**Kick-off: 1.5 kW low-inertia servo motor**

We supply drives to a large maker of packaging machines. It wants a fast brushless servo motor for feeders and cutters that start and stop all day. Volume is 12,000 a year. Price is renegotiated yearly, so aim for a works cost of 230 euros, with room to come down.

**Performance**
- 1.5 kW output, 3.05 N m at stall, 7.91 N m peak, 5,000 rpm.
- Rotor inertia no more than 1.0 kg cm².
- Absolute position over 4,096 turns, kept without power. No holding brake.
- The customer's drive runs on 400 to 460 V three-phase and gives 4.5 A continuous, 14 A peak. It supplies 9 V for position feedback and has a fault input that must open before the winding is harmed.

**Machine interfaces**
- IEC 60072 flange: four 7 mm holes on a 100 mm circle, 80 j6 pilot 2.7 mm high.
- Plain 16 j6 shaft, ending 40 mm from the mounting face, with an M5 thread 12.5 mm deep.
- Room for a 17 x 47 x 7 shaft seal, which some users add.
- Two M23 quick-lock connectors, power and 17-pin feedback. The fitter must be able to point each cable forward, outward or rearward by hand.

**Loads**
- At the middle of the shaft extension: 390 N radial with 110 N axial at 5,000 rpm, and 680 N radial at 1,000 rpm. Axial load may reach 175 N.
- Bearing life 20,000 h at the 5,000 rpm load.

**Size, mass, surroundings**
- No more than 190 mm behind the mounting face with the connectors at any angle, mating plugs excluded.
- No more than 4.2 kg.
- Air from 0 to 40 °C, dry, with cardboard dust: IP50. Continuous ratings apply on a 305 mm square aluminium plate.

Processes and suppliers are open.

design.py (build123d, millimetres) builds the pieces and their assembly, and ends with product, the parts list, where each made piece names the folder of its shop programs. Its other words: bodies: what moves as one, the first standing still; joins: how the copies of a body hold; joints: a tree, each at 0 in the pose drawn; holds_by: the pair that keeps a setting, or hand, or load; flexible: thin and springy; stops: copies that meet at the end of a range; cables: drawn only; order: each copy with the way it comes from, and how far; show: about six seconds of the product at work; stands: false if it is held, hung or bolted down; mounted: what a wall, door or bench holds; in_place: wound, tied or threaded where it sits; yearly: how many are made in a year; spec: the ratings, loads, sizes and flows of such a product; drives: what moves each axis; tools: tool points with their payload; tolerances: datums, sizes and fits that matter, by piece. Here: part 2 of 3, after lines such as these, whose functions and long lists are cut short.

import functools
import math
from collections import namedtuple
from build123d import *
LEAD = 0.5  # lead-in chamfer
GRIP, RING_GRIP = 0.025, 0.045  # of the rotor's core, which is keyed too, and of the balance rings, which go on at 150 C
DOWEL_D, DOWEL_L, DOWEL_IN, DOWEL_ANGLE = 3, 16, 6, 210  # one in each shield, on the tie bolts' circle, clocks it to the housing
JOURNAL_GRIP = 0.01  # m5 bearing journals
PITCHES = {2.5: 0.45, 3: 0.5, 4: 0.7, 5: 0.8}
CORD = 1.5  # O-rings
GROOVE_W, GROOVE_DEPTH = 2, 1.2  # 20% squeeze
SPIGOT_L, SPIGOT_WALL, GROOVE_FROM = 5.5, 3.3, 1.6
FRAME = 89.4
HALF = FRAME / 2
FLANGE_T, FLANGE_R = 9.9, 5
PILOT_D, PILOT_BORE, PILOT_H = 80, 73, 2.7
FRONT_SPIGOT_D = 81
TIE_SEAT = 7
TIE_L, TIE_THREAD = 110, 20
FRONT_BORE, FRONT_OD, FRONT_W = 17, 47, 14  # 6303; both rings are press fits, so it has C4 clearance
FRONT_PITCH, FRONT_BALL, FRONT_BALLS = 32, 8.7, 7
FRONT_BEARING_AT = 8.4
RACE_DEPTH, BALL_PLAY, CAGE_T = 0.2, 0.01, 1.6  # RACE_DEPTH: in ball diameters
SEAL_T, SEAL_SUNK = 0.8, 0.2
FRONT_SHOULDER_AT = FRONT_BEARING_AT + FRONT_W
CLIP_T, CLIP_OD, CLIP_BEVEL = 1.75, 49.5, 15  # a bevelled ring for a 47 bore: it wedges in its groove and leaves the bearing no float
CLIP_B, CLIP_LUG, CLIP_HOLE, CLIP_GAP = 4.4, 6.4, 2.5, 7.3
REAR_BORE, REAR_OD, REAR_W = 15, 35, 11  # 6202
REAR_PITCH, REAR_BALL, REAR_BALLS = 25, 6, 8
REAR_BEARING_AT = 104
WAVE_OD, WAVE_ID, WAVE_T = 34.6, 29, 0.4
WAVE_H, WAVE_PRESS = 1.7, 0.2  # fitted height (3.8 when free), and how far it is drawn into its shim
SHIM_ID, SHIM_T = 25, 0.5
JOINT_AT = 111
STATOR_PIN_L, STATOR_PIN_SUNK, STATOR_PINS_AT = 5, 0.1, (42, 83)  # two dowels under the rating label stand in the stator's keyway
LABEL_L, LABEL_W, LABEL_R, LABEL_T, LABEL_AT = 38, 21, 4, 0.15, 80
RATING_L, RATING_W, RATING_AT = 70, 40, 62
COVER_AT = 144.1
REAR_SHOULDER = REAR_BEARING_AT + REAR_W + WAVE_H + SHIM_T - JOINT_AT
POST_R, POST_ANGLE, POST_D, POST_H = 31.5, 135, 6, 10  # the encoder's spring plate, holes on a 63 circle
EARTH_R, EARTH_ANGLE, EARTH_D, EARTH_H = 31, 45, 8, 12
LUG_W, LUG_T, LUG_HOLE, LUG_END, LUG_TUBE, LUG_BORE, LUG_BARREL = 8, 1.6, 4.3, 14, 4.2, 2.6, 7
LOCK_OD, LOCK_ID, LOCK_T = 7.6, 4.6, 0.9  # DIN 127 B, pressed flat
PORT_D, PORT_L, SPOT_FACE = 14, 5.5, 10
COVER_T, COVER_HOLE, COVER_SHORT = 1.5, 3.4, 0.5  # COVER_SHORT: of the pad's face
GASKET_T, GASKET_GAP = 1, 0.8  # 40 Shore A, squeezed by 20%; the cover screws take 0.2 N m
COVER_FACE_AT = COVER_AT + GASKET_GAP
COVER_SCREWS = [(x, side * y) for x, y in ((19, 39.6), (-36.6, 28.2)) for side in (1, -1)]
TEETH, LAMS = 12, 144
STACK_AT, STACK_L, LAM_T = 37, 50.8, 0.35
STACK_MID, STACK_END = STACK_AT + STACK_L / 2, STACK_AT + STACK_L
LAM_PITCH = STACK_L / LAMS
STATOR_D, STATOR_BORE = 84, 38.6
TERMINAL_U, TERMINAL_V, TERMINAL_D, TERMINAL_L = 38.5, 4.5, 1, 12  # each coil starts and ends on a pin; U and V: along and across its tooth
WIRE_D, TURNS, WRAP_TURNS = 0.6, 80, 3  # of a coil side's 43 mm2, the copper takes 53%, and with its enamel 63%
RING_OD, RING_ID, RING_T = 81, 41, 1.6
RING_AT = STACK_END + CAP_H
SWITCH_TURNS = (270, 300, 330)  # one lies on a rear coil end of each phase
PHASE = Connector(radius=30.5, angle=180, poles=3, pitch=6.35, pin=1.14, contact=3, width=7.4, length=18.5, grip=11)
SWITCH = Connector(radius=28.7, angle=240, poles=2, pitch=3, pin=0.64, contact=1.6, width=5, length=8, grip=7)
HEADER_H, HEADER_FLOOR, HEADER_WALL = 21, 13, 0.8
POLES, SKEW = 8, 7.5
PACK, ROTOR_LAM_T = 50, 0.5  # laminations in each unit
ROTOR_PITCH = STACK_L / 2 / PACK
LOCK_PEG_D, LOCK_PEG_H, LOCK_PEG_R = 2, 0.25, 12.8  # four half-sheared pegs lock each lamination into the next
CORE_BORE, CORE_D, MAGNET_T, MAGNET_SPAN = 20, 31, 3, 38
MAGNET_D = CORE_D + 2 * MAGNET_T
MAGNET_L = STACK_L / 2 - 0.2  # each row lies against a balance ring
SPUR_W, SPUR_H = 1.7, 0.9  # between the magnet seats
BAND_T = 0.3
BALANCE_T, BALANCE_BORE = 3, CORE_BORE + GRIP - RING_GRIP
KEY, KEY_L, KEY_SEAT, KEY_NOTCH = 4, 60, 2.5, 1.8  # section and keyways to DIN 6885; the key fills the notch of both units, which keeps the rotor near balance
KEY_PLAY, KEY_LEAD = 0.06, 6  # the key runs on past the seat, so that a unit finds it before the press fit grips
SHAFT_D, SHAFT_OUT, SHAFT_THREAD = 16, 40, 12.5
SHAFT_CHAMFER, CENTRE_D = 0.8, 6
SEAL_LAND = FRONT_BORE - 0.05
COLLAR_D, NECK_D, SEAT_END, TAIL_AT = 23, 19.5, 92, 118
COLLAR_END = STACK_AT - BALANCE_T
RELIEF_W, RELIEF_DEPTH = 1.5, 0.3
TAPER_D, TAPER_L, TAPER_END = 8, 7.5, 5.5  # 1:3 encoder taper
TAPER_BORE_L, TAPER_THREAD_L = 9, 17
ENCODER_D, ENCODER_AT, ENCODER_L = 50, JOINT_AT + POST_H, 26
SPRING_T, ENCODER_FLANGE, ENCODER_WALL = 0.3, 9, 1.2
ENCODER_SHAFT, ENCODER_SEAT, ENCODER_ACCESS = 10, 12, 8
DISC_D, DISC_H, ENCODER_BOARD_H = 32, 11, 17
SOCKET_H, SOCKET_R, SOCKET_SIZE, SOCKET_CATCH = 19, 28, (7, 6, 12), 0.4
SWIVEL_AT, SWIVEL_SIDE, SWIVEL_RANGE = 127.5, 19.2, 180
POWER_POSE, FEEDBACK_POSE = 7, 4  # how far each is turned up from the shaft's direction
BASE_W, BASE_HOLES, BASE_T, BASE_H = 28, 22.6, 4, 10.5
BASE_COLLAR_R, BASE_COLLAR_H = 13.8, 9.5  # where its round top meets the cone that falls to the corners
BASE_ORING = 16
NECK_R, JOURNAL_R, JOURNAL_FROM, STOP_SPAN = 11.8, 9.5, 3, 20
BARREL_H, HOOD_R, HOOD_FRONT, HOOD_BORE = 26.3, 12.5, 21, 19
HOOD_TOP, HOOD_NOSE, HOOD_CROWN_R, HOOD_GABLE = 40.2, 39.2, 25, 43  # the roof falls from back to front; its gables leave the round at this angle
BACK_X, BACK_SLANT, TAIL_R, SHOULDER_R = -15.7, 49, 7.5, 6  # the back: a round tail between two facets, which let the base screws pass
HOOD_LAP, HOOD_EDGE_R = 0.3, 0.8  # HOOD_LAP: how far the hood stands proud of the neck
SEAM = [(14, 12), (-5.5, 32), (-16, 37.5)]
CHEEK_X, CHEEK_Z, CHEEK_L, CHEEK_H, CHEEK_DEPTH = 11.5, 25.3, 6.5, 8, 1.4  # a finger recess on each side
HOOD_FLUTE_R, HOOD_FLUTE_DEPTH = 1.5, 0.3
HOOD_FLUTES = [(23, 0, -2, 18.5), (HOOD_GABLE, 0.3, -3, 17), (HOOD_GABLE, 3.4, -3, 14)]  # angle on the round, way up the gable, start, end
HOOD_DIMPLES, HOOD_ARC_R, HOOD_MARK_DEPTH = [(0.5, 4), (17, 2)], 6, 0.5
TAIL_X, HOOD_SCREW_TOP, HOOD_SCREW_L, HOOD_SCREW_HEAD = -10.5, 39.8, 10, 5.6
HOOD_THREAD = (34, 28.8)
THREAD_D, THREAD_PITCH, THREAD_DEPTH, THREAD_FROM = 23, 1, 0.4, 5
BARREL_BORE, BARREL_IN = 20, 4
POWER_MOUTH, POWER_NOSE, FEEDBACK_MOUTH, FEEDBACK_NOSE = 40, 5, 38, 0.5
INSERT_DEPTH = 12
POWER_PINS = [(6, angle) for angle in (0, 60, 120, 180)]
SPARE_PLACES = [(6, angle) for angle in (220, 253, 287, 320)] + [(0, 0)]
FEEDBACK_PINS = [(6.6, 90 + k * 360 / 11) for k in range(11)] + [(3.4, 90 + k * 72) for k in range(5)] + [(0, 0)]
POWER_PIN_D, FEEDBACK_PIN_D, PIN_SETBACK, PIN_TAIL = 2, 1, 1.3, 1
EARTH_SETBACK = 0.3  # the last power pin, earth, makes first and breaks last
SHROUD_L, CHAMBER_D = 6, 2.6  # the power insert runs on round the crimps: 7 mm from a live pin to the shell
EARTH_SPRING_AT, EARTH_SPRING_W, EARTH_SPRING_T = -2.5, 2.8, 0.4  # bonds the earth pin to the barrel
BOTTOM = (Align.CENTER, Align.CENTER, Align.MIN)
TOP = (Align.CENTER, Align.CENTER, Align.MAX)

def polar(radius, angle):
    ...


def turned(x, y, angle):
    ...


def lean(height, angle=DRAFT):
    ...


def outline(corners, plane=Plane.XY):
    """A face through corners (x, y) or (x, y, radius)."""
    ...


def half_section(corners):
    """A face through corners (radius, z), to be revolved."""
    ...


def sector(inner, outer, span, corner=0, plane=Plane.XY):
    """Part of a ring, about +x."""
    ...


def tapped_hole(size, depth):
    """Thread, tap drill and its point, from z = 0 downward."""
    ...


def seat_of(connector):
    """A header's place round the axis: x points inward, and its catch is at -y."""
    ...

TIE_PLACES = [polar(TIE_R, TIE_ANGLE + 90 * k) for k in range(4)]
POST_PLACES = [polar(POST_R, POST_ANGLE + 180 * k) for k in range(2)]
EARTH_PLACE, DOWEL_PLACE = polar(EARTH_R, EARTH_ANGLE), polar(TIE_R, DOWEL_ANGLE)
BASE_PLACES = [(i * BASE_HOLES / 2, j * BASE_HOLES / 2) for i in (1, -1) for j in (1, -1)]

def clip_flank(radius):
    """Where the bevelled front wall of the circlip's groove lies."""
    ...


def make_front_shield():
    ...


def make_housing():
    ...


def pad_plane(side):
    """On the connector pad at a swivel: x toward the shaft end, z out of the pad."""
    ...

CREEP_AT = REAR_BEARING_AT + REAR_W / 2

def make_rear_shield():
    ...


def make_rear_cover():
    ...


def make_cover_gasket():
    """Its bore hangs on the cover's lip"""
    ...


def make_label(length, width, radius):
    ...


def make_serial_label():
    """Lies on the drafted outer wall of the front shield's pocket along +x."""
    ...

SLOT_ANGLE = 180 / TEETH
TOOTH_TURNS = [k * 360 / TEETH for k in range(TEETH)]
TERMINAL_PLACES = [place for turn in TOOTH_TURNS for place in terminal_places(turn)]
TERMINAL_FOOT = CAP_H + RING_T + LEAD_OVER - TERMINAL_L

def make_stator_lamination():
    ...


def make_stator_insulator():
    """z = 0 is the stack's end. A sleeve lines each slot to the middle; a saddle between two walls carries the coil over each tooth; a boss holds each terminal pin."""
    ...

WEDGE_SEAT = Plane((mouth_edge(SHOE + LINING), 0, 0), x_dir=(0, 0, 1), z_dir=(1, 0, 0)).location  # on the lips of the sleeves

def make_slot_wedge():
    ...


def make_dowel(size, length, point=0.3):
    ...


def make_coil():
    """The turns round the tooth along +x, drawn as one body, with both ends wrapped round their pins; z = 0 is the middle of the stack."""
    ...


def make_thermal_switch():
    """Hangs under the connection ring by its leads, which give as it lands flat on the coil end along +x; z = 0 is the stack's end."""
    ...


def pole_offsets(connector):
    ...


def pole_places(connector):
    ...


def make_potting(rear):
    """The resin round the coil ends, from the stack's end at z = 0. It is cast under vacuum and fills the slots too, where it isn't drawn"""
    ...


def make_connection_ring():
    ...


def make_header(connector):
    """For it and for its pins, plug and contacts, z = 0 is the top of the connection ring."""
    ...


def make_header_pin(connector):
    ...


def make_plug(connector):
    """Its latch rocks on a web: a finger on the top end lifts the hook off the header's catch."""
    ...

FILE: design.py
def make_contact(connector):
    with BuildPart() as contact:
        with Locations((0, 0, HEADER_FLOOR)):
            Cylinder(connector.contact / 2, HEADER_H - HEADER_FLOOR + connector.grip, align=BOTTOM)
            Box(connector.pin, connector.pin, HEADER_H - HEADER_FLOOR, align=BOTTOM, mode=Mode.SUBTRACT)
    return contact.part


# ---------------------------------------------------------------- rotor

def shaft_outline():
    """From the front end to the rear; each ground seat ends in a relief."""
    end, land, collar, neck = SHAFT_D / 2, SEAL_LAND / 2, COLLAR_D / 2, NECK_D / 2
    front, seat, rear = (FRONT_BORE + JOURNAL_GRIP) / 2, (CORE_BORE + GRIP) / 2, (REAR_BORE + JOURNAL_GRIP) / 2

    def relief(radius, start):
        return [(radius - RELIEF_DEPTH, start), (radius - RELIEF_DEPTH, start + RELIEF_W)]

    return [
        (end - SHAFT_CHAMFER, -SHAFT_OUT), (end, SHAFT_CHAMFER - SHAFT_OUT), (end, -PILOT_H), (land, LEAD - PILOT_H),
        (land, FRONT_BEARING_AT - LEAD), (front, FRONT_BEARING_AT), (front, FRONT_SHOULDER_AT - RELIEF_W), *relief(front, FRONT_SHOULDER_AT - RELIEF_W),
        (collar, FRONT_SHOULDER_AT), (collar, COLLAR_END), *relief(seat, COLLAR_END), (seat, COLLAR_END + RELIEF_W),
        (seat, SEAT_END), (neck, SEAT_END + 1), (neck, REAR_BEARING_AT), *relief(rear, REAR_BEARING_AT), (rear, REAR_BEARING_AT + RELIEF_W),
        (rear, TAIL_AT - 2 * LEAD), (rear - LEAD, TAIL_AT),
    ]


KEY_AT = SEAT_END + KEY_LEAD - KEY_L / 2


def make_shaft():
    """z = 0 is the mounting face."""
    with BuildPart() as shaft:
        revolve(half_section([(0, -SHAFT_OUT), *shaft_outline(), (0, TAIL_AT)]), Axis.Z)
        with Locations(Location((0, 0, -SHAFT_OUT), (180, 0, 0))):
            add(tapped_hole(5, SHAFT_THREAD), mode=Mode.SUBTRACT)
            Cone(0, CENTRE_D / 2, lean(CENTRE_D / 2, 60), align=TOP, mode=Mode.SUBTRACT)
        # seat and thread for the encoder
        revolve(half_section([(0, TAIL_AT), (TAPER_D / 2, TAIL_AT), (TAPER_END / 2, TAIL_AT - TAPER_L), (TAPER_END / 2, TAIL_AT - TAPER_BORE_L), (0, TAIL_AT - TAPER_BORE_L - lean(TAPER_END / 2, 20))]), Axis.Z, mode=Mode.SUBTRACT)
        with Locations((0, 0, TAIL_AT)):
            add(tapped_hole(4, TAPER_THREAD_L), mode=Mode.SUBTRACT)
        with BuildSketch(Plane((CORE_BORE / 2 - KEY_SEAT, 0, KEY_AT), x_dir=(0, 0, 1), z_dir=(1, 0, 0))):
            SlotOverall(KEY_L, KEY)
        extrude(amount=KEY, mode=Mode.SUBTRACT)
    return shaft.part


def make_key():
    with BuildPart() as key:
        with BuildSketch():
            SlotOverall(KEY_L, KEY)
        extrude(amount=KEY)
    return key.part


def rotor_rim():
    """The rotor lamination's outside. The poles lie half the skew off the key, so that a unit turned over is skewed against the other."""
    with BuildSketch() as rim:
        Circle(CORE_D / 2)
        with PolarLocations(CORE_D / 2, POLES, SKEW / 2 + 180 / POLES):
            RectangleRounded(2 * SPUR_H, SPUR_W, 0.3)
    return rim.sketch


LOCK_PEG_PLACES = [polar(LOCK_PEG_R, 45 + 90 * k) for k in range(4)]


def rotor_flat():
    with BuildSketch() as flat:
        add(rotor_rim())
        Circle(CORE_BORE / 2, mode=Mode.SUBTRACT)
        with Locations((CORE_BORE / 2, 0)):
            RectangleRounded(2 * KEY_NOTCH, KEY + KEY_PLAY, 0.25, mode=Mode.SUBTRACT)
    return flat.sketch


def make_rotor_lamination():
    with BuildPart() as lamination:
        extrude(rotor_flat(), ROTOR_LAM_T, dir=(0, 0, 1))
        with Locations(*LOCK_PEG_PLACES):
            Cylinder(LOCK_PEG_D / 2, ROTOR_LAM_T + LOCK_PEG_H, align=BOTTOM)
            Cylinder(LOCK_PEG_D / 2, LOCK_PEG_H, align=BOTTOM, mode=Mode.SUBTRACT)
    return lamination.part


def make_rotor_end_lamination():
    """Ends a unit: it has holes for the pegs of the last lamination, and none of its own."""
    with BuildPart() as lamination:
        extrude(rotor_flat(), ROTOR_LAM_T, dir=(0, 0, 1))
        with Locations(*LOCK_PEG_PLACES):
            Cylinder(LOCK_PEG_D / 2, ROTOR_LAM_T, align=BOTTOM, mode=Mode.SUBTRACT)
    return lamination.part


def make_magnet():
    with BuildPart() as magnet:
        extrude(sector(CORE_D / 2, MAGNET_D / 2, MAGNET_SPAN, 0.3), MAGNET_L, dir=(0, 0, 1))
    return magnet.part


def make_ring(inner, outer, length):
    with BuildPart() as ring:
        with BuildSketch():
            Circle(outer / 2)
            Circle(inner / 2, mode=Mode.SUBTRACT)
        extrude(amount=length)
    return ring.part


def make_balance_ring():
    """Its keyway lets the rear ring pass over the key."""
    with BuildPart() as ring:
        add(make_ring(BALANCE_BORE, MAGNET_D, BALANCE_T))
        chamfer(ring.edges().filter_by(GeomType.CIRCLE), 0.3)
        Box(CORE_BORE / 2 + KEY_NOTCH, KEY + KEY_PLAY, BALANCE_T, align=(Align.MIN, Align.CENTER, Align.MIN), mode=Mode.SUBTRACT)
    return ring.part


# ---------------------------------------------------------------- bearings, seals and screws

def lands(pitch, ball):
    """The diameters of the inner and the outer ring beside the balls."""
    return [pitch + side * ball * (1 - 2 * RACE_DEPTH) for side in (-1, 1)]


def make_race(inner, outer, width, pitch, ball):
    """A bearing's inner or outer ring."""
    with BuildPart() as ring:
        add(make_ring(inner, outer, width))
        chamfer(ring.edges().filter_by(GeomType.CIRCLE).group_by(SortBy.RADIUS)[0 if outer < pitch else -1], LEAD)
        with Locations((0, 0, width / 2)):
            Torus(pitch / 2, ball / 2 + BALL_PLAY, mode=Mode.SUBTRACT)
    return ring.part


def make_ball_cage(pitch, ball, count):
    """The balls with their cage, about z = 0."""
    with BuildPart() as cage:
        with Locations((0, 0, -CAGE_T / 2)):
            add(make_ring(pitch - 0.4 * ball, pitch + 0.4 * ball, CAGE_T))
        with PolarLocations(pitch / 2, count):
            Sphere(ball / 2)
    return cage.part


def make_bearing_seal(pitch, ball):
    inner, outer = lands(pitch, ball)
    return make_ring(inner + 2 * BALL_PLAY, outer, SEAL_T)


def make_circlip():
    outer = CLIP_OD / 2
    reach, across = outer - CLIP_LUG + CLIP_HOLE, CLIP_GAP / 2 + CLIP_HOLE
    turn = math.asin(across / reach)
    with BuildPart() as ring:
        with BuildSketch() as flat:
            Circle(outer + CLIP_B)
            with Locations((0, -0.2 * CLIP_B)):
                Circle(outer - 0.8 * CLIP_B, mode=Mode.SUBTRACT)
            with Locations(Rot(0, 0, math.degrees(turn)) * Pos(-CLIP_GAP / 4, -outer)):
                Rectangle(2 * CLIP_HOLE + CLIP_GAP / 2, 2 * CLIP_LUG)
            mirror(about=Plane.YZ)
            Circle(outer, mode=Mode.INTERSECT)
            Rectangle(CLIP_GAP, 2 * outer, align=(Align.CENTER, Align.MAX), mode=Mode.SUBTRACT)
            fillet(flat.vertices(), 0.2 * CLIP_B)
            with Locations(*[(side * across, -reach * math.cos(turn)) for side in (-1, 1)]):
                Circle(CLIP_HOLE / 2, mode=Mode.SUBTRACT)
        extrude(amount=CLIP_T)
        bevel = [(r, z - FRONT_BEARING_AT + CLIP_T) for r, z in map(clip_flank, (outer - 2, outer + 1))]
        revolve(half_section([*bevel, (outer + 1, -1)]), Axis.Z, mode=Mode.SUBTRACT)
    return ring.part


def make_wave_washer():
    wave = (WAVE_H + WAVE_PRESS - WAVE_T) / 2
    rims = [Edge.make_spline([(*polar(d / 2, a), wave + wave * math.cos(math.radians(3 * a))) for a in range(0, 360, 10)], periodic=True) for d in (WAVE_ID, WAVE_OD)]
    with BuildPart() as washer:
        extrude(Face.make_surface_from_curves(*rims), amount=WAVE_T, dir=(0, 0, 1))
    return washer.part


def make_o_ring(bore):
    with BuildPart() as ring:
        Torus((bore + CORD) / 2, CORD / 2)
    return ring.part


def make_cap_screw(size, length, head, key):
    """ISO 4762"""
    with BuildPart() as screw:
        revolve(half_section([(0, -length), (0.38 * size, -length), (size / 2, 0.12 * size - length), (size / 2, 0), (head / 2, 0), (head / 2, 0.9 * size), (head / 2 - 0.1 * size, size), (0, size)]), Axis.Z)
        with BuildSketch(Plane.XY.offset(size)):
            RegularPolygon(key / 2, 6, major_radius=False)
        extrude(amount=-0.55 * size, mode=Mode.SUBTRACT)
    return screw.part


def make_pan_screw(size, length, head, height):
    """ISO 7045"""
    with BuildPart() as screw:
        revolve(half_section([(0, -length), (0.38 * size, -length), (size / 2, 0.12 * size - length), (size / 2, 0), (head / 2, 0), (head / 2, height, 0.55 * height), (0, height)]), Axis.Z)
        with Locations((0, 0, height)):
            for turn in (0, 90):
                Box(size, 0.22 * size, 0.55 * height, rotation=(0, 0, turn), align=TOP, mode=Mode.SUBTRACT)
    return screw.part


def make_countersunk_screw(size, length, head, key):
    """ISO 10642, from the top of its head at z = 0"""
    with BuildPart() as screw:
        revolve(half_section([(0, -length), (0.38 * size, -length), (size / 2, 0.12 * size - length), (size / 2, (size - head) / 2), (head / 2, 0), (0, 0)]), Axis.Z)
        with BuildSketch():
            RegularPolygon(key / 2, 6, major_radius=False)
        extrude(amount=-0.45 * size, mode=Mode.SUBTRACT)
    return screw.part


def make_lock_washer():
    with BuildPart() as washer:
        add(make_ring(LOCK_ID, LOCK_OD, LOCK_T))
        with Locations(Location((LOCK_OD / 2, 0, LOCK_T / 2), (30, 0, 0))):
            Box(LOCK_OD / 2, 0.28, 4 * LOCK_T, mode=Mode.SUBTRACT)
    return washer.part


def make_earth_lug():
    with BuildPart() as lug:
        with BuildSketch():
            Circle(LUG_W / 2)
            with Locations((LUG_W / 4, 0)):
                Rectangle(LUG_W / 2 + 0.2, LUG_W)
            Circle(LUG_HOLE / 2, mode=Mode.SUBTRACT)
        extrude(amount=LUG_T)
        for x, width, height, corner in ((LUG_W / 2, LUG_W, LUG_T, 0.3), (LUG_END - LUG_BARREL, LUG_TUBE, LUG_TUBE, LUG_TUBE / 2 - 0.02)):
            with BuildSketch(Plane.YZ.offset(x)):
                with Locations((0, height / 2)):
                    RectangleRounded(width, height, corner)
        loft()
        with Locations((LUG_END - LUG_BARREL / 2, 0, LUG_TUBE / 2)):
            Cylinder(LUG_TUBE / 2, LUG_BARREL, rotation=(0, 90, 0))
            Cylinder(LUG_BORE / 2, LUG_BARREL, rotation=(0, 90, 0), mode=Mode.SUBTRACT)
    return lug.part


# ---------------------------------------------------------------- encoder, from its spring plate at z = 0

def make_encoder_spring():
    with BuildPart() as plate:
        with BuildSketch():
            Circle(ENCODER_D / 2 - 1)
            SlotCenterToCenter(2 * POST_R, POST_D, rotation=POST_ANGLE)
            Circle(ENCODER_SHAFT, mode=Mode.SUBTRACT)
            with PolarLocations(0, 2, POST_ANGLE):
                add(sector(ENCODER_D / 2 - 7, ENCODER_D / 2 - 5, 140, 0.8), mode=Mode.SUBTRACT)  # leaves that give along the shaft
            with Locations(*POST_PLACES):
                Circle(COVER_HOLE / 2, mode=Mode.SUBTRACT)
        extrude(amount=SPRING_T)
    return plate.part


def make_encoder_flange():
    outer, hub, bore = ENCODER_D / 2, ENCODER_D / 2 - 8, ENCODER_SHAFT / 2 + 0.02
    with BuildPart() as flange:
        revolve(half_section([(bore, SPRING_T), (hub, SPRING_T), (hub, 1.5), (outer, 1.5), (outer, ENCODER_FLANGE), (bore, ENCODER_FLANGE)]), Axis.Z)
    return flange.part


def make_encoder_cap():
    outer = ENCODER_D / 2
    inner, roof = outer - ENCODER_WALL, ENCODER_L - ENCODER_WALL
    with BuildPart() as cap:
        revolve(half_section([(inner, ENCODER_FLANGE), (outer, ENCODER_FLANGE), (outer, ENCODER_L, 2.5), (ENCODER_ACCESS / 2, ENCODER_L), (ENCODER_ACCESS / 2, roof), (inner, roof, 1.3)]), Axis.Z)
        length, width, height = SOCKET_SIZE
        with Locations((0, -SOCKET_R, SOCKET_H - 3)):  # the keyed socket opens toward the pad
            Box(length, width + 1, height)
            with Locations((-1, -0.5, 0)):
                Box(length - 2, width - 2.5, height - 2, mode=Mode.SUBTRACT)
            with Locations((-1, -width / 2, 0)):
                Box(2.2, 3, 3.4, mode=Mode.SUBTRACT)  # window for the plug's catch
    return cap.part


def make_encoder_board():
    with BuildPart() as board:
        with Locations((0, 0, ENCODER_BOARD_H)):
            add(make_ring(ENCODER_ACCESS, ENCODER_D - 2 * ENCODER_WALL, RING_T))
            with Locations((DISC_D / 2 - 3, 0, 0)):
                Box(7, 7, ENCODER_BOARD_H - DISC_H - 1.5, align=TOP)  # the optical chip, over the code tracks
            with Locations((0, 0, RING_T)):
                with PolarLocations(14, 3, 60):
                    Cylinder(6.5, 4, align=BOTTOM)  # the three stages of the turn counter
    return board.part


def make_encoder_shaft():
    """Taper, journal and code disc."""
    tail, journal = TAIL_AT - ENCODER_AT, ENCODER_SHAFT / 2
    slope = (TAPER_D - TAPER_END) / 2 / TAPER_L
    with BuildPart() as shaft:
        revolve(half_section([
            (2.15, tail - TAPER_L + 1), (TAPER_END / 2 + slope, tail - TAPER_L + 1), (TAPER_D / 2 + slope, tail + 1), (journal + 1.5, tail + 1), (journal + 1.5, SPRING_T - 0.05), (journal, SPRING_T - 0.05),
            (journal, ENCODER_FLANGE + 0.05), (journal + 3, ENCODER_FLANGE + 0.05), (journal + 3, DISC_H), (DISC_D / 2, DISC_H), (DISC_D / 2, ENCODER_SEAT), (2.15, ENCODER_SEAT)]), Axis.Z)
    return shaft.part


def make_encoder_plug():
    length, width, height = SOCKET_SIZE
    with BuildPart() as plug:
        with Locations((-2.5, -SOCKET_R - 0.5, SOCKET_H - 3)):
            Box(length + 1, width - 2.5, height - 2)
        side = -SOCKET_R - 0.5 - (width - 2.5) / 2
        extrude(outline([(0, side), (-2, side), (-2, side - SOCKET_CATCH)], Plane.XY.offset(SOCKET_H - 3)), 1.5, both=True)
    return plug.part


# ---------------------------------------------------------------- M23 elbows

def make_swivel_base(middle):
    """middle: the middle of the swivel's range, in degrees from +x."""
    with BuildPart() as base:
        with BuildSketch():
            RectangleRounded(BASE_W, BASE_W, 2.5)
        extrude(amount=BASE_H)
        revolve(half_section([(NECK_R + 0.6, BASE_H), (BASE_COLLAR_R, BASE_COLLAR_H), (BASE_W * 0.7, BASE_T), (BASE_W, BASE_T), (BASE_W, BASE_H)]), Axis.Z, mode=Mode.SUBTRACT)
        with BuildSketch(Plane.XY.offset(BASE_T)):
            with PolarLocations(math.hypot(*BASE_PLACES[0]) + 2, 4, 45):
                RectangleRounded(8, 8, 2.5, rotation=45)
        extrude(amount=BASE_H, mode=Mode.SUBTRACT)
        with Locations(*BASE_PLACES):
            Cylinder(1.35, BASE_T, align=BOTTOM, mode=Mode.SUBTRACT)
        # bore, seal groove and the slot that ends the swivel
        revolve(half_section([(0, 0), (PORT_D / 2, 0), (PORT_D / 2, JOURNAL_FROM), (JOURNAL_R + 0.6, JOURNAL_FROM), (JOURNAL_R + 0.6, JOURNAL_FROM + 2), (JOURNAL_R, JOURNAL_FROM + 2), (JOURNAL_R, BASE_H), (0, BASE_H)]), Axis.Z, mode=Mode.SUBTRACT)
        add(make_ring(BASE_ORING - 0.4, BASE_ORING - 0.4 + 2 * GROOVE_W, GROOVE_DEPTH), mode=Mode.SUBTRACT)
        extrude(sector(JOURNAL_R - 1, JOURNAL_R + 1.5, SWIVEL_RANGE + STOP_SPAN, plane=Plane.XY.offset(BASE_H - 2).rotated((0, 0, middle))), 2, dir=(0, 0, 1), mode=Mode.SUBTRACT)
    return base.part


def hood_roof(sunk):
    """A long cylinder whose top is the hood's roof, so far under it."""
    fall = Vector(HOOD_FRONT - BACK_X, 0, HOOD_NOSE - HOOD_TOP)
    with BuildPart() as roof:
        with BuildSketch(Plane((BACK_X, 0, HOOD_TOP - HOOD_CROWN_R), x_dir=(0, 1, 0), z_dir=fall)):
            Circle(HOOD_CROWN_R - sunk)
        extrude(amount=2 * fall.length, both=True)
    return roof.part


@functools.cache
def elbow_body(inset):
    """The elbow's outside: a barrel under a gabled roof, full up to its shoulders, from which two facets run into the round tail."""
    radius, tail, side = HOOD_R - inset, TAIL_R - inset, HOOD_R - inset + 0.1
    tip = BACK_X + TAIL_R - tail / math.sin(math.radians(BACK_SLANT))
    shoulder = tip + lean(side, 90 - BACK_SLANT)
    plan = [(HOOD_FRONT, side), (shoulder, side, SHOULDER_R - inset), (tip, 0, tail), (shoulder, -side, SHOULDER_R - inset), (HOOD_FRONT, -side)]
    eave, rise = polar(radius, HOOD_GABLE)
    with BuildPart() as body:
        with BuildSketch(Plane.YZ.offset(BACK_X - 1)):
            with BuildLine(Location((0, BARREL_H))):
                ThreePointArc((-eave, rise), (0, -radius), (eave, rise))
                Polyline((eave, rise), (0, radius / math.sin(math.radians(HOOD_GABLE))), (-eave, rise))
            make_face()
        extrude(amount=HOOD_FRONT - BACK_X + 2, dir=(1, 0, 0))
        add(hood_roof(inset), mode=Mode.INTERSECT)
        fillet(body.edges().filter_by(lambda edge: edge.length > HOOD_FRONT - BACK_X and edge.center().Z > BARREL_H + rise + 1 and abs(edge.center().Y) > 1), 2 * HOOD_EDGE_R)
        extrude(outline(plan), 2 * HOOD_TOP, dir=(0, 0, 1), mode=Mode.INTERSECT)
        if not inset:
            fillet(body.edges(Select.NEW).filter_by(lambda edge: edge.center().X < 0 and edge.center().Z > BARREL_H), HOOD_EDGE_R)
    return body.part


def elbow_room():
    with BuildPart() as room:
        Cylinder(PORT_D / 2 + 0.5, BARREL_H, align=BOTTOM)
        with Locations((1.5, 0, BARREL_H)):
            Sphere(HOOD_BORE / 2 - 0.5)
        with BuildSketch(Plane.YZ.offset(1.5)):
            with Locations((0, BARREL_H)):
                Circle(HOOD_BORE / 2)
        extrude(amount=HOOD_FRONT)
    return room.part


def above_seam():
    return outline([*SEAM, (SEAM[-1][0], HOOD_TOP + 1), (HOOD_FRONT + 1, HOOD_TOP + 1), (HOOD_FRONT + 1, SEAM[0][1])], Plane.XZ)


def make_swivel_neck():
    with BuildPart() as neck:
        add(elbow_body(HOOD_LAP))
        journal = JOURNAL_R - 0.02
        revolve(half_section([(0, JOURNAL_FROM + 0.02), (journal + 0.6, JOURNAL_FROM + 0.02), (journal + 0.6, JOURNAL_FROM + 1.98), (journal, JOURNAL_FROM + 1.98), (journal, BASE_H + 0.02), (NECK_R, BASE_H + 0.02), (NECK_R, BARREL_H), (0, BARREL_H)]), Axis.Z)
        extrude(sector(JOURNAL_R - 1, JOURNAL_R + 1.3, STOP_SPAN, plane=Plane.XY.offset(BASE_H - 1.8)), 2, dir=(0, 0, 1))  # the stop lug
        extrude(above_seam(), HOOD_R + 1, both=True, mode=Mode.SUBTRACT)
        add(elbow_room(), mode=Mode.SUBTRACT)
        with Locations((TAIL_X, 0, HOOD_TOP)):
            Cylinder(1.25, HOOD_TOP - HOOD_THREAD[1], align=TOP, mode=Mode.SUBTRACT)
    return neck.part


def hood_flute(length):
    """Along z, with pointed ends."""
    half = length / 2
    with BuildPart() as cutter:
        revolve(half_section([(0, -half - 2), (HOOD_FLUTE_R, 1 - half, HOOD_FLUTE_R), (HOOD_FLUTE_R, half - 1, HOOD_FLUTE_R), (0, half + 2)]), Axis.Z)
    return cutter.part


def make_hood():
    with BuildPart() as hood:
        add(elbow_body(0))
        extrude(above_seam(), HOOD_R + 1, both=True, mode=Mode.INTERSECT)
        add(elbow_room(), mode=Mode.SUBTRACT)
        for side in (1, -1):
            for angle, up, start, stop in HOOD_FLUTES:
                y, z = turned(HOOD_R + HOOD_FLUTE_R - HOOD_FLUTE_DEPTH, up, angle)
                with Locations(Location(((start + stop) / 2, side * y, BARREL_H + z), (0, 90, 0))):
                    add(hood_flute(stop - start), mode=Mode.SUBTRACT)
            with BuildSketch(Plane.XZ.offset(side * (HOOD_R - CHEEK_DEPTH))):
                with Locations((CHEEK_X, CHEEK_Z)):
                    RectangleRounded(CHEEK_L, CHEEK_H, 1)
            extrude(amount=side * 2 * CHEEK_DEPTH, mode=Mode.SUBTRACT)
        # two dimples, and an arc across the roof
        with BuildPart(mode=Mode.SUBTRACT):
            with BuildSketch(Plane.XY.offset(HOOD_TOP)):
                for x, size in HOOD_DIMPLES:
                    with Locations((x, 0)):
                        Circle(size / 2)
                add(sector(HOOD_ARC_R, HOOD_ARC_R + 0.5, 70, plane=Plane((TAIL_X, 0, 0))))
            extrude(amount=-3)
            add(hood_roof(HOOD_MARK_DEPTH), mode=Mode.SUBTRACT)
        with Locations((TAIL_X, 0, HOOD_SCREW_TOP)):
            Cylinder(HOOD_SCREW_HEAD / 2, 1, align=BOTTOM, mode=Mode.SUBTRACT)
            Cone(0, HOOD_SCREW_HEAD / 2, HOOD_SCREW_HEAD / 2, align=TOP, mode=Mode.SUBTRACT)
            Cylinder(1.35, HOOD_SCREW_L, align=TOP, mode=Mode.SUBTRACT)
    return hood.part

def make_barrel(mouth, nose):
    """Along z, from the hood's front face: collar, M23 x 1 thread cut by three quick-lock flats, and a plain nose. The thread's turns are rings"""
    length, crest = mouth - HOOD_FRONT, THREAD_D / 2
    turns = [THREAD_FROM + k * THREAD_PITCH for k in range(int((length - nose - 0.9 - THREAD_FROM) / THREAD_PITCH))]
    thread = [(crest - depth, z + part * THREAD_PITCH) for z in turns for depth, part in ((0, 0.3), (THREAD_DEPTH, 0.65), (0, 1))]
    with BuildPart() as barrel:
        revolve(half_section([
            (HOOD_BORE / 2 - 1, -BARREL_IN), (HOOD_BORE / 2, -BARREL_IN), (HOOD_BORE / 2, 0), (crest + 0.5, 0), (crest + 0.5, 2.5), (crest - 0.5, 2.5), (crest - 0.5, 4.5), (crest, THREAD_FROM), *thread,
            (crest, length - nose - 0.7), (crest - 0.7, length - nose), (crest - 0.7, length), (BARREL_BORE / 2, length), (BARREL_BORE / 2, 2), (HOOD_BORE / 2 - 1, 2)]), Axis.Z)
        with BuildSketch(Plane.XY.offset(4.5)):
            with PolarLocations(0, 3, 30):
                add(sector(crest - 0.5, crest + 1, 36))
        extrude(amount=length, mode=Mode.SUBTRACT)
    return barrel.part


def make_earth_spring():
    """Round the earth pin and against the barrel's bore"""
    radius, angle = POWER_PINS[-1]
    with BuildPart() as spring:
        with BuildSketch(Plane.XY.offset(EARTH_SPRING_AT)):
            with Locations(polar(radius + EARTH_SPRING_W, angle)):
                SlotCenterToCenter(2 * EARTH_SPRING_W, EARTH_SPRING_W, rotation=angle)
            Circle(HOOD_BORE / 2 - 1, mode=Mode.INTERSECT)
            with Locations(polar(radius, angle)):
                Circle(POWER_PIN_D / 2, mode=Mode.SUBTRACT)
        extrude(amount=EARTH_SPRING_T)
    return spring.part


def make_insert(mouth, pins, size, spare, lined):
    """Along z, from the hood's front face; the power insert lines its barrel up to the mouth, and shrouds the pins' tails."""
    length = mouth - HOOD_FRONT
    floor = length - INSERT_DEPTH
    with BuildPart() as insert:
        revolve(half_section([(0, -BARREL_IN), (HOOD_BORE / 2 - 1, -BARREL_IN), (HOOD_BORE / 2 - 1, 2), (BARREL_BORE / 2, 2), (BARREL_BORE / 2, floor), (0, floor)]), Axis.Z)
        if lined:
            with Locations((0, 0, floor)):
                add(make_ring(BARREL_BORE - 1.4, BARREL_BORE, INSERT_DEPTH - 0.3))
            with BuildSketch(Plane.XY.offset(-BARREL_IN)):
                Circle(HOOD_BORE / 2 - 1)
                with Locations(*[polar(*pin) for pin in pins]):
                    Circle(CHAMBER_D / 2, mode=Mode.SUBTRACT)
            extrude(amount=-SHROUD_L)
            add(make_earth_spring(), mode=Mode.SUBTRACT)
        with Locations((0, 1 - BARREL_BORE / 2, floor)):
            Box(1.6, 1.4, INSERT_DEPTH - PIN_SETBACK, align=BOTTOM)  # the key
        with Locations(*[polar(*pin) for pin in pins]):
            Cylinder(size / 2, 2 * length, mode=Mode.SUBTRACT)
        for place in spare:
            with Locations((*polar(*place), floor)):
                Cylinder(0.7, 4, align=TOP, mode=Mode.SUBTRACT)
    return insert.part


def make_pin(mouth, size, setback=PIN_SETBACK):
    with BuildPart() as pin:
        with Locations((0, 0, -BARREL_IN - PIN_TAIL)):
            Cylinder(size / 2, mouth - HOOD_FRONT - setback + BARREL_IN + PIN_TAIL, align=BOTTOM)
        fillet(pin.edges().filter_by(GeomType.CIRCLE).sort_by(Axis.Z)[-1], 0.4 * size)
    return pin.part


# ---------------------------------------------------------------- places

def at(along, turn=0):
    """On the motor's axis, so far behind the mounting face."""
    return Pos(along, 0, HALF) * Plane.YZ.location * Rot(0, 0, turn)


FLIP = Rot(180, 0, 0)
POWER_BASE, FEEDBACK_BASE = (at(JOINT_AT) * pad_plane(side).location for side in (1, -1))
POWER_ELBOW, FEEDBACK_ELBOW = POWER_BASE * Rot(0, 0, -POWER_POSE), FEEDBACK_BASE * Rot(0, 0, -FEEDBACK_POSE)
MOUTH = Pos(HOOD_FRONT, 0, BARREL_H) * Plane.YZ.location
GROOVE_MID = GROOVE_FROM + GROOVE_W / 2
SPIGOT_LANDS = (GROOVE_FROM / 2, SPIGOT_L - 2 * LEAD)  # on both sides of the groove
PHASE_SEAT, SWITCH_SEAT = (at(RING_AT + RING_T) * seat_of(connector) for connector in (PHASE, SWITCH))
POLE_TURNS = [k * 360 / POLES for k in range(POLES)]


# ---------------------------------------------------------------- wiring

def through(body, place, point, way):
    """A point of a cable and its direction, both given in the coordinates of place."""
    start = (place * Pos(*point)).position
    return [body, list(start), list(((place * Pos(*point) * Pos(*way)).position - start).normalized())]


def in_shield(point, way):
    return through("frame", at(JOINT_AT), point, way)


def up_elbow(body, base, elbow, lane, pin, shroud=0):
    """From the pad through the swivel to the tail of a contact; lane: where the wire lies in the neck."""
    side, rise = polar(*pin)
    entry = [through(body, elbow, (HOOD_FRONT - BARREL_IN - back, side, BARREL_H + rise), (1, 0, 0)) for back in (shroud, PIN_TAIL) if back]
    return [through("frame", base, (*lane, -4), (0, 0, 1)), through(body, elbow, (*lane, 13), (0, 0, 1)), *entry]


def power_lead(finish, route, lane, pin):
    return {"d": 1.7, "finish": finish, "through": [*[in_shield(*point) for point in route], *up_elbow("power elbow", POWER_BASE, POWER_ELBOW, lane, POWER_PINS[pin], SHROUD_L)]}


def feedback_lead(size, finish, route, lane, pin):
    return {"d": size, "finish": finish, "through": [*[in_shield(*point) for point in route], *up_elbow("feedback elbow", FEEDBACK_BASE, FEEDBACK_ELBOW, lane, FEEDBACK_PINS[pin - 1])]}


def plug_top(connector, pole):
    return (*pole_places(connector)[pole], RING_AT + RING_T + HEADER_H + connector.grip - JOINT_AT)


def phase_lead(finish, pole, apex, down, lane):
    """Out of the plug, over in an arch, and down into the power port; apex: its height; down: where it comes down."""
    x, y, z = plug_top(PHASE, pole)
    side, level = SWIVEL_SIDE - lane[1], SWIVEL_AT - JOINT_AT - lane[0]
    route = [((x, y, z), REARWARD), (((x + down) / 2, (y + side) / 2, apex), (0, 1, 0)), ((down, side, level + BEND_R), (0, 0, -1)), ((down - BEND_R, side, level), (-1, 0, 0))]
    return power_lead(finish, route, lane, pole)


BEND_R = 5.3
LUG_TURN = EARTH_ANGLE + 100
LUG_MOUTH = (*(a + b for a, b in zip(EARTH_PLACE, polar(LUG_END, LUG_TURN))), EARTH_H + LUG_TUBE / 2)
REARWARD = (0, 0, 1)
POWER_LEADS = [
    phase_lead("brown plastic", 0, 27.3, -PHASE.radius, (0, 2.2)),
    phase_lead("black plastic", 1, 29.6, 0.5 - PHASE.radius, (-1.8, 0.2)),
    phase_lead("blue plastic", 2, 31.8, 2.5 - PHASE.radius, (-3, -1.8)),
    power_lead("green plastic", [(LUG_MOUTH, (*polar(1, LUG_TURN), 0)), ((-5, 33.5, 16.5), (-1, -0.1, 0)), ((-21, 26, 16.5), (-0.85, -0.5, 0))], (3, -2.2), 3),
]
ENCODER_WIRES = [(1, "black"), (2, "white"), (3, "red"), (4, "pink"), (5, "purple"), (6, "grey"), (11, "orange"), (12, "blue")]
PLUG_BACK = -3 - SOCKET_SIZE[0] / 2
ENCODER_LEADS = [
    feedback_lead(0.8, f"{colour} plastic", [((PLUG_BACK, -SOCKET_R - 0.5, POST_H + SOCKET_H - 3 + 1.1 * (k - 3.5)), (-1, 0, 0)), ((-21, -24.5 + k % 2, 24 + k // 2), (-0.85, 0.3, -0.4))], (0.5 - k // 2, -1 - k % 2), pin)
    for k, (pin, colour) in enumerate(ENCODER_WIRES)
]
SWITCH_LEADS = [
    feedback_lead(1, "white plastic", [(plug_top(SWITCH, pole), REARWARD), ((-20.5, -23 - 2.4 * pole, 21.6), (-1, 0, -0.15))], (3.5, 1.5 + 1.4 * pole), pin)
    for pole, pin in enumerate((13, 14))
]

if __name__ == "__main__":
    stator_lamination, rotor_lamination, rotor_end = make_stator_lamination(), make_rotor_lamination(), make_rotor_end_lamination()
    insulator, wedge, terminal, switch = make_stator_insulator(), make_slot_wedge(), make_dowel(TERMINAL_D, TERMINAL_L), make_thermal_switch()
    dowel, stator_pin = make_dowel(DOWEL_D, DOWEL_L), make_dowel(DOWEL_D, STATOR_PIN_L)
    coil, magnet, balance_ring = make_coil(), make_magnet(), make_balance_ring()
    front_seal, rear_seal = make_bearing_seal(FRONT_PITCH, FRONT_BALL), make_bearing_seal(REAR_PITCH, REAR_BALL)
    front_lands, rear_lands = lands(FRONT_PITCH, FRONT_BALL), lands(REAR_PITCH, REAR_BALL)
    base_o_ring = make_o_ring(BASE_ORING)
    tie_bolt, cover_screw, spring_screw = make_cap_screw(4, TIE_L, 7, 3), make_pan_screw(3, 8, 5.6, 2.4), make_cap_screw(3, 6, 5.5, 2.5)
    base_screw, hood_screw = make_cap_screw(2.5, 8, 4.5, 2), make_countersunk_screw(2.5, HOOD_SCREW_L, HOOD_SCREW_HEAD, 1.5)
    neck, hood = make_swivel_neck(), make_hood()
    phase_pin, phase_contact, switch_pin, switch_contact = make_header_pin(PHASE), make_contact(PHASE), make_header_pin(SWITCH), make_contact(SWITCH)
    power_pin, feedback_pin = make_pin(POWER_MOUTH, POWER_PIN_D), make_pin(FEEDBACK_MOUTH, FEEDBACK_PIN_D)
    assembly = Compound(children=[
        at(0) * make_front_shield(),  # Front shield-1
        at(FLANGE_T) * make_housing(),  # Housing-1
        at(JOINT_AT) * make_rear_shield(),  # Rear shield-1
        at(COVER_FACE_AT) * make_rear_cover(),  # Rear cover-1
        at(COVER_AT - (GASKET_T - GASKET_GAP) / 2) * make_cover_gasket(),  # Cover gasket-1
        *[at(TIE_SEAT) * Pos(*place) * FLIP * tie_bolt for place in TIE_PLACES],  # Tie bolt
        *[at(COVER_FACE_AT + COVER_T) * Pos(*place) * cover_screw for place in COVER_SCREWS],  # Cover screw
        *[at(along) * Pos(*DOWEL_PLACE) * dowel for along in (FLANGE_T - DOWEL_IN, JOINT_AT + DOWEL_IN - DOWEL_L)],  # Dowel
        *[at(along) * Plane.YZ.offset(HALF - STATOR_PIN_SUNK - STATOR_PIN_L).location * stator_pin for along in STATOR_PINS_AT],  # Stator pin
        at(FLANGE_T + GROOVE_MID) * make_o_ring(FRONT_SPIGOT_D - 2 * CORD),  # Front O ring-1
        at(JOINT_AT - GROOVE_MID) * make_o_ring(STATOR_D - 2 * CORD),  # Rear O ring-1
        at(CREEP_AT) * make_o_ring(REAR_OD),  # Bearing O ring-1
        at(0) * make_serial_label(),  # Serial label-1
        Pos(LABEL_AT, 0, FRAME) * make_label(LABEL_L, LABEL_W, LABEL_R),  # Warning label-1
        Pos(RATING_AT, HALF, HALF) * Rot(-90, 0, 0) * make_label(RATING_L, RATING_W, 2),  # Rating label-1
        *[at(STACK_AT + k * LAM_PITCH) * stator_lamination for k in range(LAMS)],  # Stator lamination
        at(STACK_AT) * FLIP * insulator,  # Stator insulator-1
        at(STACK_END) * insulator,  # Stator insulator-2
        *[at(STACK_MID, turn + SLOT_ANGLE) * WEDGE_SEAT * wedge for turn in TOOTH_TURNS],  # Slot wedge
        *[at(STACK_END + TERMINAL_FOOT) * Pos(*place) * terminal for place in TERMINAL_PLACES],  # Terminal pin
        *[at(STACK_MID, turn) * coil for turn in TOOTH_TURNS],  # Stator coil
        *[at(STACK_END, turn) * switch for turn in SWITCH_TURNS],  # Thermal switch
        at(STACK_AT) * FLIP * make_potting(rear=False),  # Front potting-1
        at(STACK_END) * make_potting(rear=True),  # Rear potting-1
        at(RING_AT) * make_connection_ring(),  # Connection ring-1
        PHASE_SEAT * make_header(PHASE),  # Phase header-1
        *[PHASE_SEAT * Pos(*offset) * phase_pin for offset in pole_offsets(PHASE)],  # Phase pin
        PHASE_SEAT * make_plug(PHASE),  # Phase plug-1
        *[PHASE_SEAT * Pos(*offset) * phase_contact for offset in pole_offsets(PHASE)],  # Phase contact
        SWITCH_SEAT * make_header(SWITCH),  # Switch header-1
        *[SWITCH_SEAT * Pos(*offset) * switch_pin for offset in pole_offsets(SWITCH)],  # Switch pin
        SWITCH_SEAT * make_plug(SWITCH),  # Switch plug-1
        *[SWITCH_SEAT * Pos(*offset) * switch_contact for offset in pole_offsets(SWITCH)],  # Switch contact
        at(0) * make_shaft(),  # Shaft-1
        at(KEY_AT) * Plane((CORE_BORE / 2 - KEY_SEAT, 0, 0), x_dir=(0, 0, 1), z_dir=(1, 0, 0)).location * make_key(),  # Rotor key-1
        *[at(STACK_AT + k * ROTOR_PITCH) * rotor_lamination for k in range(PACK - 1)],  # Rotor lamination
        *[at(STACK_END - k * ROTOR_PITCH) * FLIP * rotor_lamination for k in range(PACK - 1)],  # Rotor lamination
        at(STACK_MID - ROTOR_PITCH) * rotor_end,  # Rotor end lamination-1
        at(STACK_MID + ROTOR_PITCH) * FLIP * rotor_end,  # Rotor end lamination-2
        *[at(STACK_AT, turn + SKEW / 2) * magnet for turn in POLE_TURNS],  # Rotor magnet
        *[at(STACK_END - MAGNET_L, turn - SKEW / 2) * magnet for turn in POLE_TURNS],  # Rotor magnet
        *[at(along) * balance_ring for along in (COLLAR_END, STACK_END)],  # Balance ring
        at(STACK_AT - 1) * make_ring(MAGNET_D, MAGNET_D + 2 * BAND_T, STACK_L + 2),  # Magnet band-1
        at(FRONT_BEARING_AT) * make_race(FRONT_BORE, front_lands[0], FRONT_W, FRONT_PITCH, FRONT_BALL),  # Front bearing inner-1
        at(FRONT_BEARING_AT) * make_race(front_lands[1], FRONT_OD, FRONT_W, FRONT_PITCH, FRONT_BALL),  # Front bearing outer-1
        at(FRONT_BEARING_AT + FRONT_W / 2) * make_ball_cage(FRONT_PITCH, FRONT_BALL, FRONT_BALLS),  # Front bearing balls-1
        *[at(FRONT_BEARING_AT + along) * front_seal for along in (SEAL_SUNK, FRONT_W - SEAL_SUNK - SEAL_T)],  # Front bearing seal
        at(FRONT_BEARING_AT - CLIP_T, 180) * make_circlip(),  # Circlip-1
        at(REAR_BEARING_AT) * make_race(REAR_BORE, rear_lands[0], REAR_W, REAR_PITCH, REAR_BALL),  # Rear bearing inner-1
        at(REAR_BEARING_AT) * make_race(rear_lands[1], REAR_OD, REAR_W, REAR_PITCH, REAR_BALL),  # Rear bearing outer-1
        at(REAR_BEARING_AT + REAR_W / 2) * make_ball_cage(REAR_PITCH, REAR_BALL, REAR_BALLS),  # Rear bearing balls-1
        *[at(REAR_BEARING_AT + along) * rear_seal for along in (SEAL_SUNK, REAR_W - SEAL_SUNK - SEAL_T)],  # Rear bearing seal
        at(REAR_BEARING_AT + REAR_W) * make_wave_washer(),  # Wave washer-1
        at(JOINT_AT + REAR_SHOULDER - SHIM_T) * make_ring(SHIM_ID, REAR_OD - 0.1, SHIM_T),  # Shim-1
        at(ENCODER_AT) * make_encoder_spring(),  # Encoder spring plate-1
        at(ENCODER_AT) * make_encoder_flange(),  # Encoder flange-1
        at(ENCODER_AT) * make_encoder_cap(),  # Encoder cap-1
        at(ENCODER_AT) * make_encoder_board(),  # Encoder board-1
        at(ENCODER_AT) * make_encoder_shaft(),  # Encoder shaft-1
        at(ENCODER_AT) * make_encoder_plug(),  # Encoder plug-1
        at(ENCODER_AT + ENCODER_SEAT) * make_cap_screw(4, 30, 7, 3),  # Encoder screw-1
        *[at(ENCODER_AT + SPRING_T) * Pos(*place) * spring_screw for place in POST_PLACES],  # Spring plate screw
        at(JOINT_AT + EARTH_H) * Pos(*EARTH_PLACE) * Rot(0, 0, LUG_TURN) * make_earth_lug(),  # Earth lug-1
        at(JOINT_AT + EARTH_H + LUG_T) * Pos(*EARTH_PLACE) * make_lock_washer(),  # Earth washer-1
        at(JOINT_AT + EARTH_H + LUG_T + LOCK_T) * Pos(*EARTH_PLACE) * make_cap_screw(4, 10, 7, 3),  # Earth screw-1
        *[base * Pos(0, 0, GROOVE_DEPTH / 2) * base_o_ring for base in (POWER_BASE, FEEDBACK_BASE)],  # Base O ring
        *[base * Pos(*place, BASE_T) * base_screw for base in (POWER_BASE, FEEDBACK_BASE) for place in BASE_PLACES],  # Base screw
        *[elbow * Pos(TAIL_X, 0, HOOD_SCREW_TOP) * hood_screw for elbow in (POWER_ELBOW, FEEDBACK_ELBOW)],  # Hood screw
        POWER_BASE * make_swivel_base(-SWIVEL_RANGE / 2),  # Power base-1
        POWER_ELBOW * neck,  # Power neck-1
        POWER_ELBOW * hood,  # Power hood-1
        POWER_ELBOW * MOUTH * make_barrel(POWER_MOUTH, POWER_NOSE),  # Power barrel-1
        POWER_ELBOW * MOUTH * make_insert(POWER_MOUTH, POWER_PINS, POWER_PIN_D, SPARE_PLACES, lined=True),  # Power insert-1
        *[POWER_ELBOW * MOUTH * Pos(*polar(*pin)) * power_pin for pin in POWER_PINS[:-1]],  # Power pin
        POWER_ELBOW * MOUTH * Pos(*polar(*POWER_PINS[-1])) * make_pin(POWER_MOUTH, POWER_PIN_D, EARTH_SETBACK),  # Power earth pin-1
        POWER_ELBOW * MOUTH * make_earth_spring(),  # Power earth spring-1
        FEEDBACK_BASE * make_swivel_base(SWIVEL_RANGE / 2 - FEEDBACK_POSE),  # Feedback base-1
        FEEDBACK_ELBOW * neck,  # Feedback neck-1
        FEEDBACK_ELBOW * hood,  # Feedback hood-1
        FEEDBACK_ELBOW * MOUTH * make_barrel(FEEDBACK_MOUTH, FEEDBACK_NOSE),  # Feedback barrel-1
        FEEDBACK_ELBOW * MOUTH * make_insert(FEEDBACK_MOUTH, FEEDBACK_PINS, FEEDBACK_PIN_D, [], lined=False),  # Feedback insert-1
        *[FEEDBACK_ELBOW * MOUTH * Pos(*polar(*pin)) * feedback_pin for pin in FEEDBACK_PINS],  # Feedback pin
    ])


def copies(piece, count, first=1):
    return [f"{piece}-{k}" for k in range(first, first + count)]


def put(names, way, travel):
    return {"put": [names] if isinstance(names, str) else names, "from": way, "travel": travel}


def fit(drawn, along, microns, nominal=None):
    """A round face about the piece's z, with its limits from the nominal size, if that isn't the size as drawn."""
    return {"at": [0, 0, along], "d": drawn, "size": [round((nominal or drawn) + limit / 1000 - drawn, 3) for limit in microns]}


def elbow_pieces(name, base, hood, insert):
    return {
        f"{name} base": {"bought": base, "material": "zinc", "finish": "black paint", "grams": 17},
        f"{name} neck": {"bought": base, "material": "zinc", "finish": "black paint", "grams": 24, "threads": [{"male": False, "d": 2.5, "pitch": PITCHES[2.5], "from": [TAIL_X, 0, HOOD_THREAD[0]], "to": [TAIL_X, 0, HOOD_THREAD[1]]}]},
        f"{name} hood": {"bought": hood, "material": "zinc", "finish": "black paint", "grams": 22},
        f"{name} barrel": {"bought": hood, "material": "brass", "finish": "nickel", "grams": 12},
        f"{name} insert": {"bought": hood, "material": "PA6-GF30 V0", "finish": insert, "grams": 4},
    }


def bearing_pieces(name, bought, inner, outer, balls):
    """inner, outer, balls: their grams"""
    steel = {"bought": bought, "material": "bearing steel 100Cr6", "finish": "bright steel"}
    return {
        f"{name} bearing inner": {**steel, "grams": inner},
        f"{name} bearing outer": {**steel, "grams": outer},
        f"{name} bearing balls": {**steel, "grams": balls},
        f"{name} bearing seal": {"bought": bought, "material": "rubber FKM", "finish": "black rubber", "grams": 0.6},
    }


def bearing_copies(name):
    return [f"{name} bearing inner-1", f"{name} bearing outer-1", f"{name} bearing balls-1", *copies(f"{name} bearing seal", 2)]


def hood_copies(name, pins):
    return [f"{name} hood-1", f"{name} barrel-1", f"{name} insert-1", *copies(f"{name} pin", len(pins))]


def connector_pieces(name, connector, rating, grams):
    """grams: of header, pin, plug and contact"""
    header, plug = (f"keyed {part}, {connector.poles} poles, pitch {connector.pitch}, {rating}" for part in ("tall board header", "latching crimp terminal housing"))
    return {
        f"{name} header": {"bought": f"{header}, 180 C", "material": "PPS-GF40", "finish": "white plastic", "grams": grams[0]},
        f"{name} pin": {"bought": f"{header}, 180 C", "material": "brass", "finish": "tin", "grams": grams[1]},
        f"{name} plug": {"bought": f"{plug}, 150 C", "material": "PA46 V0", "finish": "white plastic", "grams": grams[2]},
        f"{name} contact": {"bought": f"{plug}, 150 C", "material": "phosphor bronze", "finish": "tin", "grams": grams[3]},
    }


FRONT, REAR, PAD_SIDE = [-1, 0, 0], [1, 0, 0], [0, -1, 0]
STATOR_STACK, WEDGES = copies("Stator lamination", LAMS), copies("Slot wedge", TEETH)
FRONT_PACK, REAR_PACK = ([*copies("Rotor lamination", PACK - 1, 1 + k * (PACK - 1)), f"Rotor end lamination-{k + 1}"] for k in range(2))
ROTOR_STACK = FRONT_PACK + REAR_PACK
TERMINALS, SWITCHES = copies("Terminal pin", 2 * TEETH), copies("Thermal switch", len(SWITCH_TURNS))
HEADER_PINS = copies("Phase pin", PHASE.poles) + copies("Switch pin", SWITCH.poles)
POWER_HEAD = [*hood_copies("Power", POWER_PINS[:-1]), "Power earth pin-1", "Power earth spring-1"]
COILS, MAGNETS = copies("Stator coil", TEETH), copies("Rotor magnet", 2 * POLES)
ENCODER = "optical multi-turn absolute encoder, 1024 sine periods, 4096 turns, RS-485, 9 V 0.7 W, tapered shaft"
POWER_HOOD = "M23 angled power receptacle, upper part with 9-way insert and 4 pins, 630 V 28 A"
FEEDBACK_HOOD = "M23 angled signal receptacle, upper part with 17-way insert, 125 V 7 A"
HOT_RUNNING = "non-contact FKM seals, polyurea ester grease for 180 C"
RESIN = {"bought": "filled epoxy resin for vacuum potting, class H", "material": "epoxy resin", "finish": "#b5803a plastic"}

product = {
    "name": "Low-inertia servo motor, frame 100, 3.05 N m",
    "yearly": 12000,
    "pieces": {
        # The front shield is heat treated to T6, which has no step here; its machined faces stay bright, but it has one finish
        "Front shield": {"folder": "front_shield", "material": "aluminium A356", "finish": "black paint"},
        "Housing": {"folder": "housing", "material": "aluminium 6063-T6", "finish": "black paint"},
        "Rear shield": {"folder": "rear_shield", "material": "aluminium A380", "finish": "black paint"},
        "Rear cover": {"folder": "rear_cover", "material": "aluminium A380", "finish": "black paint"},
        "Cover gasket": {"folder": "cover_gasket", "material": "silicone", "finish": "black rubber"},
        "Shaft": {"folder": "shaft", "material": "steel C45", "finish": "bright steel"},
        "Stator lamination": {"folder": "stator_lamination", "material": "electrical steel M270-35A", "finish": "steel"},
        "Rotor lamination": {"folder": "rotor_lamination", "material": "electrical steel M400-50A", "finish": "steel"},
        "Rotor end lamination": {"folder": "rotor_end_lamination", "material": "electrical steel M400-50A", "finish": "steel"},
        "Stator insulator": {"folder": "stator_insulator", "material": "PPS-GF40", "finish": "#e8e0c8 plastic"},
        "Slot wedge": {"folder": "slot_wedge", "material": "card", "finish": "#efe6c4 plastic"},
        "Connection ring": {"folder": "connection_ring", "material": "FR4", "finish": "green"},
        "Balance ring": {"folder": "balance_ring", "material": "aluminium 6061-T6", "finish": "aluminium"},
        "Stator coil": {"bought": f"enamelled copper winding wire {WIRE_D} mm, grade 2, class 200, {TURNS} turns on one tooth", "material": "copper", "finish": "copper", "grams": 27},
        "Terminal pin": {"bought": f"pointed solder pin {TERMINAL_D} x {TERMINAL_L}, tinned, with a knurled foot", "material": "phosphor bronze", "finish": "tin", "grams": 0.08},
        # 1.7 g/cm3; each end's grams take in half of the 48 cm3 that lie in the slots and between the turns
        "Front potting": {**RESIN, "grams": 93},
        "Rear potting": {**RESIN, "grams": 115},
        "Thermal switch": {"bought": "bimetal winding protector in an insulating case (2.5 kV), opens at 140 C, 250 V 2.5 A", "material": "steel, insulated", "finish": "white plastic", "grams": 0.6},
        **connector_pieces("Phase", PHASE, "600 V 15 A", (3.4, 0.25, 2.2, 0.6)),
        **connector_pieces("Switch", SWITCH, "250 V 3 A", (1.1, 0.08, 0.5, 0.15)),
        "Rotor magnet": {"bought": f"sintered NdFeB arc magnet N40UH, R{MAGNET_D / 2} x R{CORE_D / 2} x {MAGNET_L:.1f}", "material": "neodymium magnet", "finish": "nickel", "grams": 6.5},
        "Magnet band": {"bought": "aramid banding cord, wetted with epoxy", "material": "aramid cord", "finish": "#c9a93a plastic", "grams": 3, "flexible": True},  # only while it is wound; it cures hard
        "Rotor key": {"bought": f"parallel key {KEY} x {KEY} x {KEY_L} with round ends, DIN 6880 key steel C45", "material": "steel C45", "finish": "bright steel", "grams": 7.4},
        **bearing_pieces("Front", f"sealed deep-groove ball bearing 6303-2RZ C4, 17 x 47 x 14, {HOT_RUNNING}", 30, 58, 24),
        **bearing_pieces("Rear", f"sealed deep-groove ball bearing 6202-2RZ C3, 15 x 35 x 11, {HOT_RUNNING}", 13, 22, 9),
        "Circlip": {"bought": f"bevelled bore circlip {FRONT_OD} x {CLIP_T}, bevel {CLIP_BEVEL} degrees", "material": "spring steel", "finish": "blackened spring steel", "grams": 6.5},
        "Wave washer": {"bought": "wave spring washer for bearing 6202, 34.6 x 29 x 0.4, 60 N", "material": "spring steel", "finish": "bright steel", "grams": 0.9, "flexible": True},
        "Shim": {"bought": "shim ring 25 x 35 x 0.5, steel, DIN 988", "material": "steel", "finish": "bright steel", "grams": 1.8},
        "Dowel": {"bought": f"ISO2338 {DOWEL_D}x{DOWEL_L}"},
        "Stator pin": {"bought": f"ISO2338 {DOWEL_D}x{STATOR_PIN_L}"},
        "Front O ring": {"bought": "ORING 78x1.5", "material": "rubber FKM"},
        "Rear O ring": {"bought": "ORING 81x1.5", "material": "rubber FKM"},
        "Bearing O ring": {"bought": "ORING 35x1.5", "material": "rubber FKM"},
        "Base O ring": {"bought": "ORING 16x1.5", "material": "rubber FKM"},
        # Stainless tie bolts grow with the hot housing; 1.1 N m gives 1.3 kN each. Every screw but the earth screw goes in with thread locker, which isn't listed as a join
        "Tie bolt": {"bought": f"long socket head screw M4 x {TIE_L}, A4-80, blackened", "material": "stainless steel 316", "finish": "blackened steel", "grams": 11.5, "threads": [{"male": True, "d": 4, "pitch": PITCHES[4], "from": [0, 0, TIE_THREAD - TIE_L], "to": [0, 0, -TIE_L]}]},
        "Cover screw": {"bought": "ISO7045 M3x8", "finish": "blackened steel"},
        "Base screw": {"bought": "ISO4762 M2.5x8", "finish": "blackened steel"},
        "Hood screw": {"bought": "ISO10642 M2.5x10", "finish": "blackened steel"},
        "Encoder screw": {"bought": "ISO4762 M4x30"},
        "Spring plate screw": {"bought": "ISO4762 M3x6"},
        "Earth screw": {"bought": "ISO4762 M4x10", "finish": "zinc steel"},
        "Earth washer": {"bought": "spring lock washer M4, DIN 127 B, 4.1 x 7.6 x 0.9", "material": "zinc steel", "finish": "zinc steel", "grams": 0.19},
        "Earth lug": {"bought": "bare ring terminal 2.5 mm2, M4", "material": "copper, tinned", "finish": "tin", "grams": 1.2},
        "Encoder spring plate": {"bought": ENCODER, "material": "stainless spring steel 301", "finish": "stainless steel", "grams": 3.5},
        "Encoder flange": {"bought": ENCODER, "material": "aluminium", "finish": "aluminium", "grams": 55},
        "Encoder cap": {"bought": ENCODER, "material": "PPS-GF40", "finish": "dark grey plastic", "grams": 10},
        "Encoder board": {"bought": ENCODER, "material": "FR4", "finish": "green", "grams": 14},
        "Encoder shaft": {"bought": ENCODER, "material": "stainless steel", "finish": "stainless steel", "grams": 14},
        "Encoder plug": {"bought": "keyed crimp plug, 8 poles, 50 V 1 A, 125 C", "material": "PBT-GF30", "finish": "white plastic", "grams": 0.5},
